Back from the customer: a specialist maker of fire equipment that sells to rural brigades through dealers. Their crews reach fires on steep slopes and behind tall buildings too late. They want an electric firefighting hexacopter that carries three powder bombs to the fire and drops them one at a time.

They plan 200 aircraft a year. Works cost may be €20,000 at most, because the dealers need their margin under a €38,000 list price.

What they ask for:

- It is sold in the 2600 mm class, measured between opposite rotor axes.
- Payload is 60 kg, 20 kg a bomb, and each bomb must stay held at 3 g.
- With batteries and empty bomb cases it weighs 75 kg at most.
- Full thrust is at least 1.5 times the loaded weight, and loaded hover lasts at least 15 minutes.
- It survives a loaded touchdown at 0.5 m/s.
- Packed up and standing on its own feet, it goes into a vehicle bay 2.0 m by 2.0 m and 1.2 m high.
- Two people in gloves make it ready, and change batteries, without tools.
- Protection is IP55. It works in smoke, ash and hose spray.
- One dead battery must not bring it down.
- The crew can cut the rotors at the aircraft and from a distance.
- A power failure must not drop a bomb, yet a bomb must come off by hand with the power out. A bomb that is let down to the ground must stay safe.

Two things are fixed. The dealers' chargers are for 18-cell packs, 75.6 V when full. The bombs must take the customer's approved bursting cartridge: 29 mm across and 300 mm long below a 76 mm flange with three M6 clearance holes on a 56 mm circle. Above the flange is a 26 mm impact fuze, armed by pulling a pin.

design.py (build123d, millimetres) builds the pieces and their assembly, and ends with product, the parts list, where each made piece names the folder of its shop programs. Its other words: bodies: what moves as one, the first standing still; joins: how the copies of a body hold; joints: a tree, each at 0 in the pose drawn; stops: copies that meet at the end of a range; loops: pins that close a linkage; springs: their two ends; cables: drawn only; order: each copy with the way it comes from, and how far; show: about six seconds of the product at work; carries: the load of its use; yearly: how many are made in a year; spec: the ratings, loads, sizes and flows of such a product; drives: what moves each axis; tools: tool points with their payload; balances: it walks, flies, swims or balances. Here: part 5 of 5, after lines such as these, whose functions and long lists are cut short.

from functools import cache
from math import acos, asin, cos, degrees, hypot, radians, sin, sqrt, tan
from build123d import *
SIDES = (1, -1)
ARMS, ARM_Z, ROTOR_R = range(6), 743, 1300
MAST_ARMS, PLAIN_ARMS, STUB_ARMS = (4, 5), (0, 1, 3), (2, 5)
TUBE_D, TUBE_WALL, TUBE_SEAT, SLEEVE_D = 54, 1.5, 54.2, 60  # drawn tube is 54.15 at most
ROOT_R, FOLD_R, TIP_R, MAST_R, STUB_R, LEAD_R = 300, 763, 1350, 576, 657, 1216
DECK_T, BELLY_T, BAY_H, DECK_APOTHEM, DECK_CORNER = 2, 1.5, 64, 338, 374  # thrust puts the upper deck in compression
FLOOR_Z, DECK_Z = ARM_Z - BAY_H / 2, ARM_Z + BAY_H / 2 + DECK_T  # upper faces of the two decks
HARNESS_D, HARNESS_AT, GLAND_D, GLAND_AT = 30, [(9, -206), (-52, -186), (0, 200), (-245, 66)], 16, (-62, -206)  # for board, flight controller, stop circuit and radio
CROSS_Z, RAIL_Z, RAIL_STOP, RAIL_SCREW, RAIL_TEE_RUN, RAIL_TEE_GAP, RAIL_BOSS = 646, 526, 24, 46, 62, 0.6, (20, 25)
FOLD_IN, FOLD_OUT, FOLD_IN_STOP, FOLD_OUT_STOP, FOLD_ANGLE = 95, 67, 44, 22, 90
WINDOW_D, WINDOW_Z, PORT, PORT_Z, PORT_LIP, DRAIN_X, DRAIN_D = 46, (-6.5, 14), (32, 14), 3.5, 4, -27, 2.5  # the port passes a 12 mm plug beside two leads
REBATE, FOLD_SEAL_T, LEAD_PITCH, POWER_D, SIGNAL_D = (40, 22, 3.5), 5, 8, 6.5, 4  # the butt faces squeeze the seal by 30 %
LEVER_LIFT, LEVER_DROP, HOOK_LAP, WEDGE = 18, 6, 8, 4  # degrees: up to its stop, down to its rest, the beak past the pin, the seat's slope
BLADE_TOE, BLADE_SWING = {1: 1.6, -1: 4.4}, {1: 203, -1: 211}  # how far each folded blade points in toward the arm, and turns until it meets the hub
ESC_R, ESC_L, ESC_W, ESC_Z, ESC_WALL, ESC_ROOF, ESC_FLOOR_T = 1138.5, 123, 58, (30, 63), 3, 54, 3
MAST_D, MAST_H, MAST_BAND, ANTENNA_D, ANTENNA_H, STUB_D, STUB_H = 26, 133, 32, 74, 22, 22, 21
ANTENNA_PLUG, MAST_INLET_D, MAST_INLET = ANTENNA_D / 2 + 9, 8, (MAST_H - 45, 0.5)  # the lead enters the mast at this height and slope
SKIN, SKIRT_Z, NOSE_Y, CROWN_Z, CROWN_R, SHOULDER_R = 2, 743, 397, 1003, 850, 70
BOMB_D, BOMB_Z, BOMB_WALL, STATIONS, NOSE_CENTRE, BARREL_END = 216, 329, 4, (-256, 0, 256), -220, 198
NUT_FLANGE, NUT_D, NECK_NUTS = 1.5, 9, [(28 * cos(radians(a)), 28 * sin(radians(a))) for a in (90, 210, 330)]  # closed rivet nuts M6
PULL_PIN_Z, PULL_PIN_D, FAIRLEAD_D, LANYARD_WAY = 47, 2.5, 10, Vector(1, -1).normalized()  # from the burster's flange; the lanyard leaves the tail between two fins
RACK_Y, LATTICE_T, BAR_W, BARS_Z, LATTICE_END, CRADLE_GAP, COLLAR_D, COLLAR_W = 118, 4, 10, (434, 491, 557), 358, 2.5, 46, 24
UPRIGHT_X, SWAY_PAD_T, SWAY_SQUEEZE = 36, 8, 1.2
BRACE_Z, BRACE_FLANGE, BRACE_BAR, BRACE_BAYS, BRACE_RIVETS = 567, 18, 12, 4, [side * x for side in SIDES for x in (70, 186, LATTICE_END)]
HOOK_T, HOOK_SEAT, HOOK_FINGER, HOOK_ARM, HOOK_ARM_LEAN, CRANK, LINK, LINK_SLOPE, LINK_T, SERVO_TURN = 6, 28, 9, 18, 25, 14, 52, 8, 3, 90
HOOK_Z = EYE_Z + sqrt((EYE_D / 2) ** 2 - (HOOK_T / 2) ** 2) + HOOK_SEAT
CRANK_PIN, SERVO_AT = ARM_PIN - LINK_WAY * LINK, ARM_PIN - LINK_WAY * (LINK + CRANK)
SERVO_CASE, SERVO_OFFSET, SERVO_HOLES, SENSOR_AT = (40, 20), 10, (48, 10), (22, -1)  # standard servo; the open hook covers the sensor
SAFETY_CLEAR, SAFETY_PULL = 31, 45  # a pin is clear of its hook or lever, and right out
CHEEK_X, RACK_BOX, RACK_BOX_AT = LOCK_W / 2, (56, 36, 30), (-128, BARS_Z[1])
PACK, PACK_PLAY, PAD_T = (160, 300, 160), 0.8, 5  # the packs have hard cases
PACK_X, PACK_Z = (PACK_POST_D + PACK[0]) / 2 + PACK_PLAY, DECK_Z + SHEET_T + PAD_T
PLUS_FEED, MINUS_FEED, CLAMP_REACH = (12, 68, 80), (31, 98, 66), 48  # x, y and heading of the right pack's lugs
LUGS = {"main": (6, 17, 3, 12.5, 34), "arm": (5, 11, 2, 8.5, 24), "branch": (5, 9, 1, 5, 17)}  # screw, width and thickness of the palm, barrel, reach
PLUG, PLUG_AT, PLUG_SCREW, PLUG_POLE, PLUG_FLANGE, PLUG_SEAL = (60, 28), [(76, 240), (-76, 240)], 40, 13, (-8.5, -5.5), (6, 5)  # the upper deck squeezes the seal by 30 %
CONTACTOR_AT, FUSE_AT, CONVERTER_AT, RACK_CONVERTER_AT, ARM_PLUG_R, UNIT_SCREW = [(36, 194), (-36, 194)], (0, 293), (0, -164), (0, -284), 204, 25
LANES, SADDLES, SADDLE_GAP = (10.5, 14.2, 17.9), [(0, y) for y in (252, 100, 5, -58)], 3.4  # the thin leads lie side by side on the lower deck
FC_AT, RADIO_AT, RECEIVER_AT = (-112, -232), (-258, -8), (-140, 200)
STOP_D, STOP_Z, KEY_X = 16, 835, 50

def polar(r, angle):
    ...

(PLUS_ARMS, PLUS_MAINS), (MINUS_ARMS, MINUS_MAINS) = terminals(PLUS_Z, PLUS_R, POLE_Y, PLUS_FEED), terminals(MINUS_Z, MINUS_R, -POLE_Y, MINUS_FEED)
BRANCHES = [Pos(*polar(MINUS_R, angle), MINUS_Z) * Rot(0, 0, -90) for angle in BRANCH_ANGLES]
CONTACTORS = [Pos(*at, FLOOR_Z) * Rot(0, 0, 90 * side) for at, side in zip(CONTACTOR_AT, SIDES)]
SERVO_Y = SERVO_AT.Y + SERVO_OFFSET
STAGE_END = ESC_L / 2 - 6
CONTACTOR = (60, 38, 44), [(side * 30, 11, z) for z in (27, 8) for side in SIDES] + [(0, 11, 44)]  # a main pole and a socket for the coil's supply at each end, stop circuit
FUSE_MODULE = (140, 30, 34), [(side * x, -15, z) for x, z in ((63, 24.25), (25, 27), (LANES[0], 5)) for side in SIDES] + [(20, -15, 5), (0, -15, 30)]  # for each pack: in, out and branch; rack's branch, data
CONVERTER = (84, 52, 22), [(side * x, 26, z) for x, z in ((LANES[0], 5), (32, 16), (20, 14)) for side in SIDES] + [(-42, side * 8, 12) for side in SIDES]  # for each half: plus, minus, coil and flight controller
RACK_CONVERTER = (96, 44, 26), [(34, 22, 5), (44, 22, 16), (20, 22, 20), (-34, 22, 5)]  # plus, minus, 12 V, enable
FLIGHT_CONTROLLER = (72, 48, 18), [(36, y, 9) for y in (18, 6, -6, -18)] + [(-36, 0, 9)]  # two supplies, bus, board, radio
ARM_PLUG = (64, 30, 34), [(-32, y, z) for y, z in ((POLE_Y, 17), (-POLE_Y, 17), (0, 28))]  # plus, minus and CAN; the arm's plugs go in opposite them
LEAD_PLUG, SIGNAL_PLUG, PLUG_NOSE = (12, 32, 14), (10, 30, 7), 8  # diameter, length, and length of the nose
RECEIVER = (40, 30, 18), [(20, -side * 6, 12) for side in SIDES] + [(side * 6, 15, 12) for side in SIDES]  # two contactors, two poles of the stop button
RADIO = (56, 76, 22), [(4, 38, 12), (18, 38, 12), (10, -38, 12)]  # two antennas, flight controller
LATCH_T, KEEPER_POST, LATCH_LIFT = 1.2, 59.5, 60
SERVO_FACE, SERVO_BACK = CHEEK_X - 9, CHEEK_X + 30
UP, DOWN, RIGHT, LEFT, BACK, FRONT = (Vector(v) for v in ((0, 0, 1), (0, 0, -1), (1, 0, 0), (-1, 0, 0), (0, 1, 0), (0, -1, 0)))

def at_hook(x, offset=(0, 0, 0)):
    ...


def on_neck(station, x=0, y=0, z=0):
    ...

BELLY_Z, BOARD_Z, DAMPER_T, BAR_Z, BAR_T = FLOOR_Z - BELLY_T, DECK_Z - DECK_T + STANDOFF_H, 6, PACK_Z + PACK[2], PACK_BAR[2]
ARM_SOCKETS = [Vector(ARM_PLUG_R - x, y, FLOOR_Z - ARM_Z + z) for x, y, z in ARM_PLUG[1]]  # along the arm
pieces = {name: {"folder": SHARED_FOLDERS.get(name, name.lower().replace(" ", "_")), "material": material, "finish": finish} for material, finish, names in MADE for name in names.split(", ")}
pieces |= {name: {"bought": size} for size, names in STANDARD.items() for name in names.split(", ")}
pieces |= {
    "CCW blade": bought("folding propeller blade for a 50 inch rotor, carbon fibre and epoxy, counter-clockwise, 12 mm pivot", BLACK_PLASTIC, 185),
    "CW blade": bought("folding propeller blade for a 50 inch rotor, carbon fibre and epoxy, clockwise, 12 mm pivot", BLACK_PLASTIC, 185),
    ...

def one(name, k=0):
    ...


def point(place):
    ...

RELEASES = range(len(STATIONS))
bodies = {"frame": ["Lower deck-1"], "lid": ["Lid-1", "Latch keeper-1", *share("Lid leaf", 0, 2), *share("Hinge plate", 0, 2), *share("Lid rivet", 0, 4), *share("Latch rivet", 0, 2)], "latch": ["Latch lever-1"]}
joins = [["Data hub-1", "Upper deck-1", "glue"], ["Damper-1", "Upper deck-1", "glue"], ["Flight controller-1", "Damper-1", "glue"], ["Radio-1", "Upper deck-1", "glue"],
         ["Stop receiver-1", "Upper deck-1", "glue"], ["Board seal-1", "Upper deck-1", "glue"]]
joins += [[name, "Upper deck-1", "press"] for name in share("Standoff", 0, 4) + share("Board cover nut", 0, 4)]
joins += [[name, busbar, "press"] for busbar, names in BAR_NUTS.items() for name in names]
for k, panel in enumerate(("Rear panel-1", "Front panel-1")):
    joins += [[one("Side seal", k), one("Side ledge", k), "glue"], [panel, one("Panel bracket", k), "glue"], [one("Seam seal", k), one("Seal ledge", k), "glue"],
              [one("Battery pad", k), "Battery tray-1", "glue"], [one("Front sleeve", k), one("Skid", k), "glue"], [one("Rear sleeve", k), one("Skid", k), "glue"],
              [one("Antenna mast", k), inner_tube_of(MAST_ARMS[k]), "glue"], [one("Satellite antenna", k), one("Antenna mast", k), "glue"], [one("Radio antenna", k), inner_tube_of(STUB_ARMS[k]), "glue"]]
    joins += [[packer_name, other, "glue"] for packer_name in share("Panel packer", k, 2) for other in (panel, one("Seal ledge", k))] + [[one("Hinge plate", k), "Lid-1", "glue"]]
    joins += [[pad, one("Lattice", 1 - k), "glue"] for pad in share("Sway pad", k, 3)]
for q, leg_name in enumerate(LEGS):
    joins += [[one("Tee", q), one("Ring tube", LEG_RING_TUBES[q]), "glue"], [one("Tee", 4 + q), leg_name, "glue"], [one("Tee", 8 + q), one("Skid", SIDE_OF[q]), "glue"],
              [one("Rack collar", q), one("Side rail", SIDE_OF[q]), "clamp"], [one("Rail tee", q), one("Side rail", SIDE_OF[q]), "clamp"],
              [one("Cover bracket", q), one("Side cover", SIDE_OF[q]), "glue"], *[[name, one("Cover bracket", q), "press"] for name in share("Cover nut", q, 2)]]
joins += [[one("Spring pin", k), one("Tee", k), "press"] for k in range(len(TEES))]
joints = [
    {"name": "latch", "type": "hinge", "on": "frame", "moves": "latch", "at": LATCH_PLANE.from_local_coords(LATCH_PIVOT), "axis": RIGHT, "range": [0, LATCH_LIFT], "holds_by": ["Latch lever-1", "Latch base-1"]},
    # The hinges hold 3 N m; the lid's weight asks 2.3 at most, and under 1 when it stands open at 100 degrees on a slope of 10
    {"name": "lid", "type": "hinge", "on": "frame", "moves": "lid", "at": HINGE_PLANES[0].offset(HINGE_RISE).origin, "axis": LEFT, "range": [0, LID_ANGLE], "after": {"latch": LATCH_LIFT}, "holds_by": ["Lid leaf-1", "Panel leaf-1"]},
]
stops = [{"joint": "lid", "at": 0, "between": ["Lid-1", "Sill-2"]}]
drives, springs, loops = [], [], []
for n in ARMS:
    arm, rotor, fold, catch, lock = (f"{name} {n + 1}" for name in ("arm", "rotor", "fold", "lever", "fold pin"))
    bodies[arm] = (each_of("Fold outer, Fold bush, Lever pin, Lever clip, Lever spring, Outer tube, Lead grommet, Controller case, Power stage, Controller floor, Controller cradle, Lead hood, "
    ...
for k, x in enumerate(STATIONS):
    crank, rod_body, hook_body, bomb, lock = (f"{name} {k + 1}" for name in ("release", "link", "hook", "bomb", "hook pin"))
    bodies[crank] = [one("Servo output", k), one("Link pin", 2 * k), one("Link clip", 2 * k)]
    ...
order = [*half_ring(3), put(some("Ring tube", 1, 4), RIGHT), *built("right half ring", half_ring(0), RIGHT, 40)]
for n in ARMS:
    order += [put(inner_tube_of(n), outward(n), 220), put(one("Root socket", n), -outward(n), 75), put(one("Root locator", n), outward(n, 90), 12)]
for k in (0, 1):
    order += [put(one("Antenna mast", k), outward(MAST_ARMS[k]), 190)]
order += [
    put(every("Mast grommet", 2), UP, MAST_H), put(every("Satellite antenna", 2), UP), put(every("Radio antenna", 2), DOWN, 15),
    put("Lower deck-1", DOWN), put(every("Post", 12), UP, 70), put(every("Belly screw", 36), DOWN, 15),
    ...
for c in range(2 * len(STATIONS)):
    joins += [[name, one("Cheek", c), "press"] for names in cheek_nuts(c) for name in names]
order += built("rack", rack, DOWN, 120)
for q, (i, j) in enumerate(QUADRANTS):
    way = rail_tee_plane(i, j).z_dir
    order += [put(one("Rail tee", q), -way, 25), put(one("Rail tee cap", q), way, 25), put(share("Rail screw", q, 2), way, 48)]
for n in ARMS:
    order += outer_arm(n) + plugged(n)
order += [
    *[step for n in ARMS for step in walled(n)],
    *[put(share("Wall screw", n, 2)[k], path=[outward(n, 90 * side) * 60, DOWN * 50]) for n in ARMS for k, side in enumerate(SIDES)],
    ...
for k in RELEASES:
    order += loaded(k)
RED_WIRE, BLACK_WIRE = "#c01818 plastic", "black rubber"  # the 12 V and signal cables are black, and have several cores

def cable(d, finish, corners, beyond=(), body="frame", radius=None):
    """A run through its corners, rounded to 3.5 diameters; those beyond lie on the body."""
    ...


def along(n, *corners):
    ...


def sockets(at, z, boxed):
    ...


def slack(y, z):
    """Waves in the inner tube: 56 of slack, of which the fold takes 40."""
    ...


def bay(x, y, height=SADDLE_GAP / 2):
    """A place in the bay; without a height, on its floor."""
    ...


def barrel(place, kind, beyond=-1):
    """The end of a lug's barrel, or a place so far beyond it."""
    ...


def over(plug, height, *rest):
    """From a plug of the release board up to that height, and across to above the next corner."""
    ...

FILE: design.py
# Main, 66.6 V nominal and 75.6 V charged; all that hangs on it is rated for 100 V, and the motors for 80 V. It carries 270 A in loaded hover, so 20 minutes on 92 Ah, and 620 A at full thrust.
#   Each pack has its own 35 mm2 leads, 400 A connector, 400 A fuse and 400 A contactor up to the busbars, so one alone carries the hover.
# Each motor, 105 A at most: three 6 mm2 phases, plugged into the stator, from its own 150 A controller. The controller's two 10 mm2 leads and its CAN lead end in single plugs at the arm's
#   connector, whose 150 A fuse parts a shorted arm from the other five. The motors are sensorless and brake electrically into the packs; each lamp is plugged into its controller.
# Flight, 2 x 12 V 5 A, 1.5 A used: two channels that share no wire. Each has its pack's 3 A branch fuse ahead of the contactor, a plus and a minus lead, half of the twin converter,
#   an input of the flight controller, and the coil of its pack's contactor. Either alone feeds the flight controller, and through it the radio with its fan, the hub, the current sensors
#   and both satellite receivers; and the stop receiver.
# Rack, 12 V 20 A, 14 A with three servos stalled: its own converter, on a 7.5 A branch fuse ahead of the contactors, to the release board, which has a fuse and two poles of the rack cable
#   for each servo and a fuse for the three hook sensors. Only a serial line joins this board to the flight controller.
# Stop: a relay of the remote stop receiver, a pole of the button and a pole of the key switch lie in series with each coil, with no processor between. Any of the three cuts all six motors.
#   The button's third pole enables the rack converter, so it stops the servos too. Bombs are loaded with the key off and out: the servos work, and the rotors are dead.
*fuse_ports, fuse_rack, fuse_data = sockets(FUSE_AT, FLOOR_Z, FUSE_MODULE)
converter_ports = sockets(CONVERTER_AT, FLOOR_Z, CONVERTER)
rack_plus, rack_minus, rack_out, rack_enable = sockets(RACK_CONVERTER_AT, FLOOR_Z, RACK_CONVERTER)
*fc_supplies, fc_bus, fc_board, fc_radio = sockets(FC_AT, DECK_Z + DAMPER_T, FLIGHT_CONTROLLER)
*radio_antennas, radio_data = sockets(RADIO_AT, DECK_Z, RADIO)
receiver_ports = sockets(RECEIVER_AT, DECK_Z, RECEIVER)
BOARD_HOLE, FC_HOLE, STOP_HOLE, RADIO_HOLE = (Vector(at) for at in HARNESS_AT)
HUB_Z, UNDER_Z, TERMINAL_R = DECK_Z - DECK_T - 7, FLOOR_Z + 8, ESC_R + STAGE_END - 1
RACK_INLET, SWITCH_BACK = Vector(RACK_BOX_AT[0], RACK_BOX[1] - 14 - RACK_Y, RACK_BOX_AT[1] + RACK_BOX[2] / 2), Vector(0, NOSE_Y - 30, STOP_Z)
FLIGHT_LANE, RACK_LANE, COIL_LANE = LANES


def hub_port(n):
    """Into the hub, beside the lead of arm n."""
    return along(n, (62, -8, HUB_Z - ARM_Z), (39, -8, HUB_Z - ARM_Z))


def from_controller(socket, x, y, z):
    """From a socket of the flight controller to that place in its grommet, and down to that height."""
    way = FC_HOLE + (x, y)
    return [socket, (way.X, socket.Y, socket.Z), (way.X, way.Y, socket.Z), (way.X, way.Y, z)]


cables = [
    cable(3, BLACK_WIRE, [fuse_data, fuse_data + FRONT * 14, bay(-12, 246, 50), bay(-42, 205, 56), bay(-42, 130, 57), *hub_port(2)]),
    cable(4, BLACK_WIRE, [*from_controller(fc_bus, 2, 4, HUB_Z - 6), (10, -125, HUB_Z), *hub_port(5)]),
    cable(3, BLACK_WIRE, [*from_controller(fc_board, 7, -4, HUB_Z - 4), *over("controller", DECK_Z + 30, tuple(BOARD_HOLE + (-6, -7, HUB_Z - 4)))[::-1]]),
    cable(4, BLACK_WIRE, [fc_radio, fc_radio + LEFT * 18, (-180, -215, DECK_Z + 34), (-205, -170, DECK_Z + 34), radio_data + FRONT * 60, radio_data]),
    cable(3.5, RED_WIRE, [fuse_rack, fuse_rack + FRONT * 6, bay(RACK_LANE, 260), bay(RACK_LANE, -94), bay(48, -126), bay(48, -204), rack_plus + BACK * 22, rack_plus]),
    cable(3.5, BLACK_WIRE, [barrel(BRANCHES[2], "branch"), barrel(BRANCHES[2], "branch", 6), bay(14, -120, 26), bay(44, -195, 26), rack_minus + BACK * 22, rack_minus]),
    cable(3, BLACK_WIRE, [rack_enable, rack_enable + BACK * 14, bay(-34, -212), bay(-48, -190), bay(-48, -126), bay(-RACK_LANE, -94), bay(-RACK_LANE, 172), bay(-14, 186, 12), STOP_HOLE + bay(4, 7, 40),
                          STOP_HOLE + (4, 7, STOP_Z), SWITCH_BACK + FRONT * 40, SWITCH_BACK]),
    cable(6, BLACK_WIRE, over("supply", DECK_Z + 52, tuple(BOARD_HOLE + (5, -4, rack_out.Z + 8)), rack_out + BACK * 14, rack_out)),
    cable(8, BLACK_WIRE, over("rack", DECK_Z + 50, tuple(BOARD_HOLE + (-2, 6, ARM_Z + 2)), (*GLAND_AT, ARM_Z + 2), (*GLAND_AT, CROSS_Z + 16), (RACK_INLET.X, RACK_INLET.Y, BRACE_Z + 34), RACK_INLET), radius=25),
]
for k, ((x, y), side) in enumerate(zip(PLUG_AT, SIDES)):
    pack_in, main_out, branch = fuse_ports[k::2]
    plus, minus, coil, output = converter_ports[k::2]
    contactor_ports = [point(CONTACTORS[k] * Pos(port)) for port in CONTACTOR[1]]
    contactor_in, contactor_out, contactor_coil, contactor_stop = contactor_ports[k], contactor_ports[1 - k], contactor_ports[3 - k], contactor_ports[4]
    receiver_in, receiver_out = receiver_ports[k::2]
    top, pole_x = PACK_Z + PACK[2] - 38, [x - side * PLUG_POLE, x + side * PLUG_POLE]
    for pole, finish in ((-PLUG_POLE, RED_WIRE), (PLUG_POLE, BLACK_WIRE)):
        cables.append(cable(11, finish, [(side * (PACK_X + pole), PACK[1] / 2 + 5, top), (x + side * pole, y, top), (x + side * pole, y, DECK_Z + 29)]))
    lug_end, reach = barrel(MINUS_MAINS[k], "main"), (abs(pole_x[1]) - MINUS_FEED[0]) / cos(radians(MINUS_FEED[2])) - LUGS["main"][4]
    riser, button, key = Vector(side * 4, receiver_in.Y), SWITCH_BACK + (-4.5, 0, 2.5 * side), SWITCH_BACK + (KEY_X, 0, 2.5 * side)
    cables += [cable(11, RED_WIRE, [(pole_x[0], y + 5, pack_in.Z), pack_in]),
               cable(11, RED_WIRE, [main_out, contactor_in]),
               cable(11, RED_WIRE, [contactor_out, contactor_out + FRONT * 16, barrel(PLUS_MAINS[k], "main", 12), barrel(PLUS_MAINS[k], "main")]),
               cable(11, BLACK_WIRE, [(pole_x[1], y - 3, lug_end.Z), barrel(MINUS_MAINS[k], "main", reach), lug_end]),
               cable(3.5, RED_WIRE, [branch, branch + FRONT * 6, bay(side * FLIGHT_LANE, 260), bay(side * FLIGHT_LANE, -110), plus + BACK * 10, plus]),
               cable(3.5, BLACK_WIRE, [barrel(BRANCHES[1 - k], "branch"), barrel(BRANCHES[1 - k], "branch", 8), minus + BACK * 12, minus]),
               cable(3, BLACK_WIRE, [coil, coil + BACK * 20, bay(side * COIL_LANE, -96, 8), bay(side * COIL_LANE, -70), bay(side * COIL_LANE, 124), contactor_coil + FRONT * 14, contactor_coil]),
               cable(3, BLACK_WIRE, [contactor_stop, contactor_stop + UP * 11, riser + UP * (contactor_stop.Z + 11), riser + UP * receiver_in.Z, receiver_in]),
               cable(3, BLACK_WIRE, [receiver_out, receiver_out + BACK * 40, (receiver_out.X + 20, 300, button.Z), button + FRONT * 50, button]),
               cable(3, BLACK_WIRE, [button + RIGHT * 9, button + (9, -20, 0), key + FRONT * 20, key]),
               cable(3, BLACK_WIRE, [*from_controller(fc_supplies[1 - k], *((-4, 6), (-7, -3))[k], HUB_Z - 8), output + (-22, 0, 18), output + LEFT * 22, output])]
for n in ARMS:
    arm, ports = f"arm {n + 1}", [Vector(ARM_PLUG_R + x, y, FLOOR_Z - ARM_Z + z) for x, y, z in ARM_PLUG[1]]
    for k, (side, lugs, finish) in enumerate(zip(SIDES, (PLUS_ARMS, MINUS_ARMS), (RED_WIRE, BLACK_WIRE))):
        y, at_port, plug_end = side * 4.5, (side * LEAD_PITCH, PORT_Z), ARM_SOCKETS[k] + RIGHT * (LEAD_PLUG[1] - 1)
        cables.append(cable(POWER_D, finish, [barrel(lugs[n], "arm"), barrel(lugs[n], "arm", 25), *along(n, ports[k] + LEFT * 20, ports[k])]))
        cables.append(cable(POWER_D, finish, along(n, plug_end, plug_end + RIGHT * 46, *slack(y, 0), (FOLD_R - 76, *at_port), (FOLD_R - 58, *at_port)),
                            along(n, (FOLD_R + 60, *at_port), (FOLD_R + 90, *at_port), (ESC_R - 60, y, -15), (TERMINAL_R + 25, y, -15), (TERMINAL_R + 25, y, 35), (TERMINAL_R, y, 35)), arm, 24.6))
    plug_end = ARM_SOCKETS[2] + RIGHT * (SIGNAL_PLUG[1] - 1)
    cables.append(cable(SIGNAL_D, BLACK_WIRE, along(n, (39, 0, HUB_Z - ARM_Z), (110, 0, HUB_Z - ARM_Z), ports[2] + LEFT * 20, ports[2])))
    cables.append(cable(SIGNAL_D, BLACK_WIRE, along(n, plug_end, plug_end + RIGHT * 46, *slack(0, 6.5), (FOLD_R - 76, 0, PORT_Z + 2), (FOLD_R - 58, 0, PORT_Z)),
                        along(n, (FOLD_R + 60, 0, PORT_Z), (FOLD_R + 150, 0, PORT_Z), (LEAD_R + 6, 12, 0), (LEAD_R + 6, 3, 38), (TERMINAL_R, 16, 38)), arm))
    cables.append(cable(3, BLACK_WIRE, [], along(n, (TERMINAL_R, -16, 38), (LEAD_R + 6, -4, 38), (LEAD_R + 6, -8, 0), (TIP_R, 0, 0)), arm))
    cables += [cable(5, BLACK_WIRE, [], along(n, (TERMINAL_R, y, 43), (ROTOR_R - 49, y, 44)), arm) for y in (-8, 0, 8)]
for n in MAST_ARMS:
    inlet, slope = MAST_INLET
    cables.append(cable(4, BLACK_WIRE, along(n, (MAST_R - ANTENNA_PLUG, 0, MAST_H - 3), (MAST_R - ANTENNA_PLUG, 0, inlet + slope * ANTENNA_PLUG), (MAST_R, 0, inlet), (MAST_R, 0, 11.5),
                                             (ROOT_R - 20, 8, 14), (200, 8, HUB_Z - ARM_Z), (39, 8, HUB_Z - ARM_Z))))
COAX_WAYS = ([(-165, 222), (-220, 140)], [(104, -226), (62, -170), (52, -100), (30, -40), (-28, -38), (-110, 20), (-170, 40)])
for n, antenna_socket, detour in zip(STUB_ARMS, radio_antennas, COAX_WAYS):
    rise = (antenna_socket.X * 0.6 + RADIO_HOLE.X * 0.4, RADIO_HOLE.Y)
    cables.append(cable(3, BLACK_WIRE, [*along(n, (STUB_R, 0, 3 - TUBE_D / 2), (STUB_R, 0, -13), (ROOT_R + 100, 0, -19), (ROOT_R - 8, 0, -19.5), (ROOT_R - 20, 0, UNDER_Z - ARM_Z)),
                                        *[(*at, UNDER_Z) for at in (*detour, rise)], (*rise, antenna_socket.Z), antenna_socket]))


def lanyard(k):
    """From the rear lattice to a burster's pin. Its coil is taut only after a fall of 300, so a bomb that is let down to the ground stays safe where it is set down. It must be unclipped before the bomb is dragged away."""
    start, axis = Vector(STATIONS[k] + UPRIGHT_X, RACK_Y + LATTICE_T, BARS_Z[0] + 40), on_neck(STATIONS[k], 0, 0, NUT_FLANGE + PULL_PIN_Z)
    out, eye = (point(axis * Pos(LANYARD_WAY * r)) for r in (64, 12))
    coil = Plane(start + (out - start) * 0.4, z_dir=out - start)
    turns = [coil.from_local_coords((*polar(7, 90 * m), 2 * m)) for m in range(23)]
    ways = [coil.from_local_coords((*polar(11, 90 * m + 90), 2)) - coil.origin for m in range(23)]
    run = [["frame", start, coil.z_dir], *[["frame", at, way.normalized()] for at, way in zip(turns, ways)]]
    return {"d": 2, "finish": BLACK_WIRE, "through": run + cable(2, BLACK_WIRE, [], [out - coil.z_dir * 30, out, eye], f"bomb {k + 1}")["through"]}


for k, x in enumerate(STATIONS):
    servo_top, sensor_end = point(at_hook(x, (SERVO_BACK - 8, SERVO_Y, SERVO_AT.Z + 9))), point(at_hook(x, (HOOK_T / 2 + 26, *SENSOR_AT)))
    for m, tail in enumerate(([servo_top], [sensor_end + RIGHT * 22, sensor_end])):
        out, y, z = RACK_BOX_AT[0] + 12 * k + 6 * m - 15, 5 * m - 16, RAIL_Z + 14 - 4 * k  # they cross the releases behind the rings
        cables.append(cable(3, BLACK_WIRE, [(out, RACK_BOX[1] - 1 - RACK_Y, RACK_BOX_AT[1]), (out, y, RACK_BOX_AT[1]), (out, y, z), (tail[0].X, y, z), (tail[0].X, tail[0].Y, z), *tail]))
    cables.append(lanyard(k))

SPREAD = {f"blade {n + 1}{letter}": 90 + BLADE_TOE[side] for n in ARMS for letter, side in zip("ab", SIDES)}


def spun(turns):
    return {f"rotor {n + 1}": 360 * turns for n in ARMS}


product = {
    "name": "Firefighting hexacopter, 2600 mm wheelbase",
    "yearly": 200,
    "pieces": pieces,
    "bodies": bodies,
    "joins": joins,
    "joints": joints,
    "stops": stops,
    "loops": loops,
    "springs": springs,
    "drives": drives,
    "tools": [{"on": one("Hook", k), "at": [x, 0, HOOK_Z - HOOK_SEAT], "payload_kg": 20} for k, x in enumerate(STATIONS)],
    "carries": [{"on": [one("Hook", k)], "newtons": 200} for k in RELEASES],
    "balances": True,  # it flies
    "cables": cables,
    "order": order,
    "show": [
        {"move": {**SPREAD, **{f"hook pin {k + 1}": SAFETY_CLEAR for k in RELEASES}}, "seconds": 1.2},
        {"move": spun(2), "light": True, "seconds": 1.6, "steady": True},
        {"move": {**spun(3), "release 1": SERVO_TURN}, "seconds": 0.6, "steady": True},
        {"move": {**spun(4), "bomb 1": 200, "release 3": SERVO_TURN}, "seconds": 0.6, "steady": True},
        {"move": {**spun(5), "bomb 3": 200, "release 2": SERVO_TURN}, "seconds": 0.6, "steady": True},
        {"move": {**spun(6), "bomb 2": 200}, "seconds": 0.6, "steady": True},
        {"move": {**dict.fromkeys(SPREAD, 0), **{f"fold pin {n + 1}": SAFETY_CLEAR for n in ARMS}}, "seconds": 0.8},
        {"move": {**{f"lever {n + 1}": LEVER_LIFT for n in ARMS}, "latch": LATCH_LIFT}, "seconds": 0.4},
        {"move": {**{f"fold {n + 1}": FOLD_ANGLE for n in ARMS}, "lid": 100}, "seconds": 1.4},
    ],
    "spec": {
        "grams": 75000,
        "volts": 75.6,  # 18 cells, charged; 66.6 nominal
        "ip": 55,
        "loads": [{"on": "Hub-1", "newtons": 390, "way": UP}, {"on": "Hook-2", "newtons": 600, "way": DOWN}],  # peak thrust, and a bomb at 3 g
    },
}
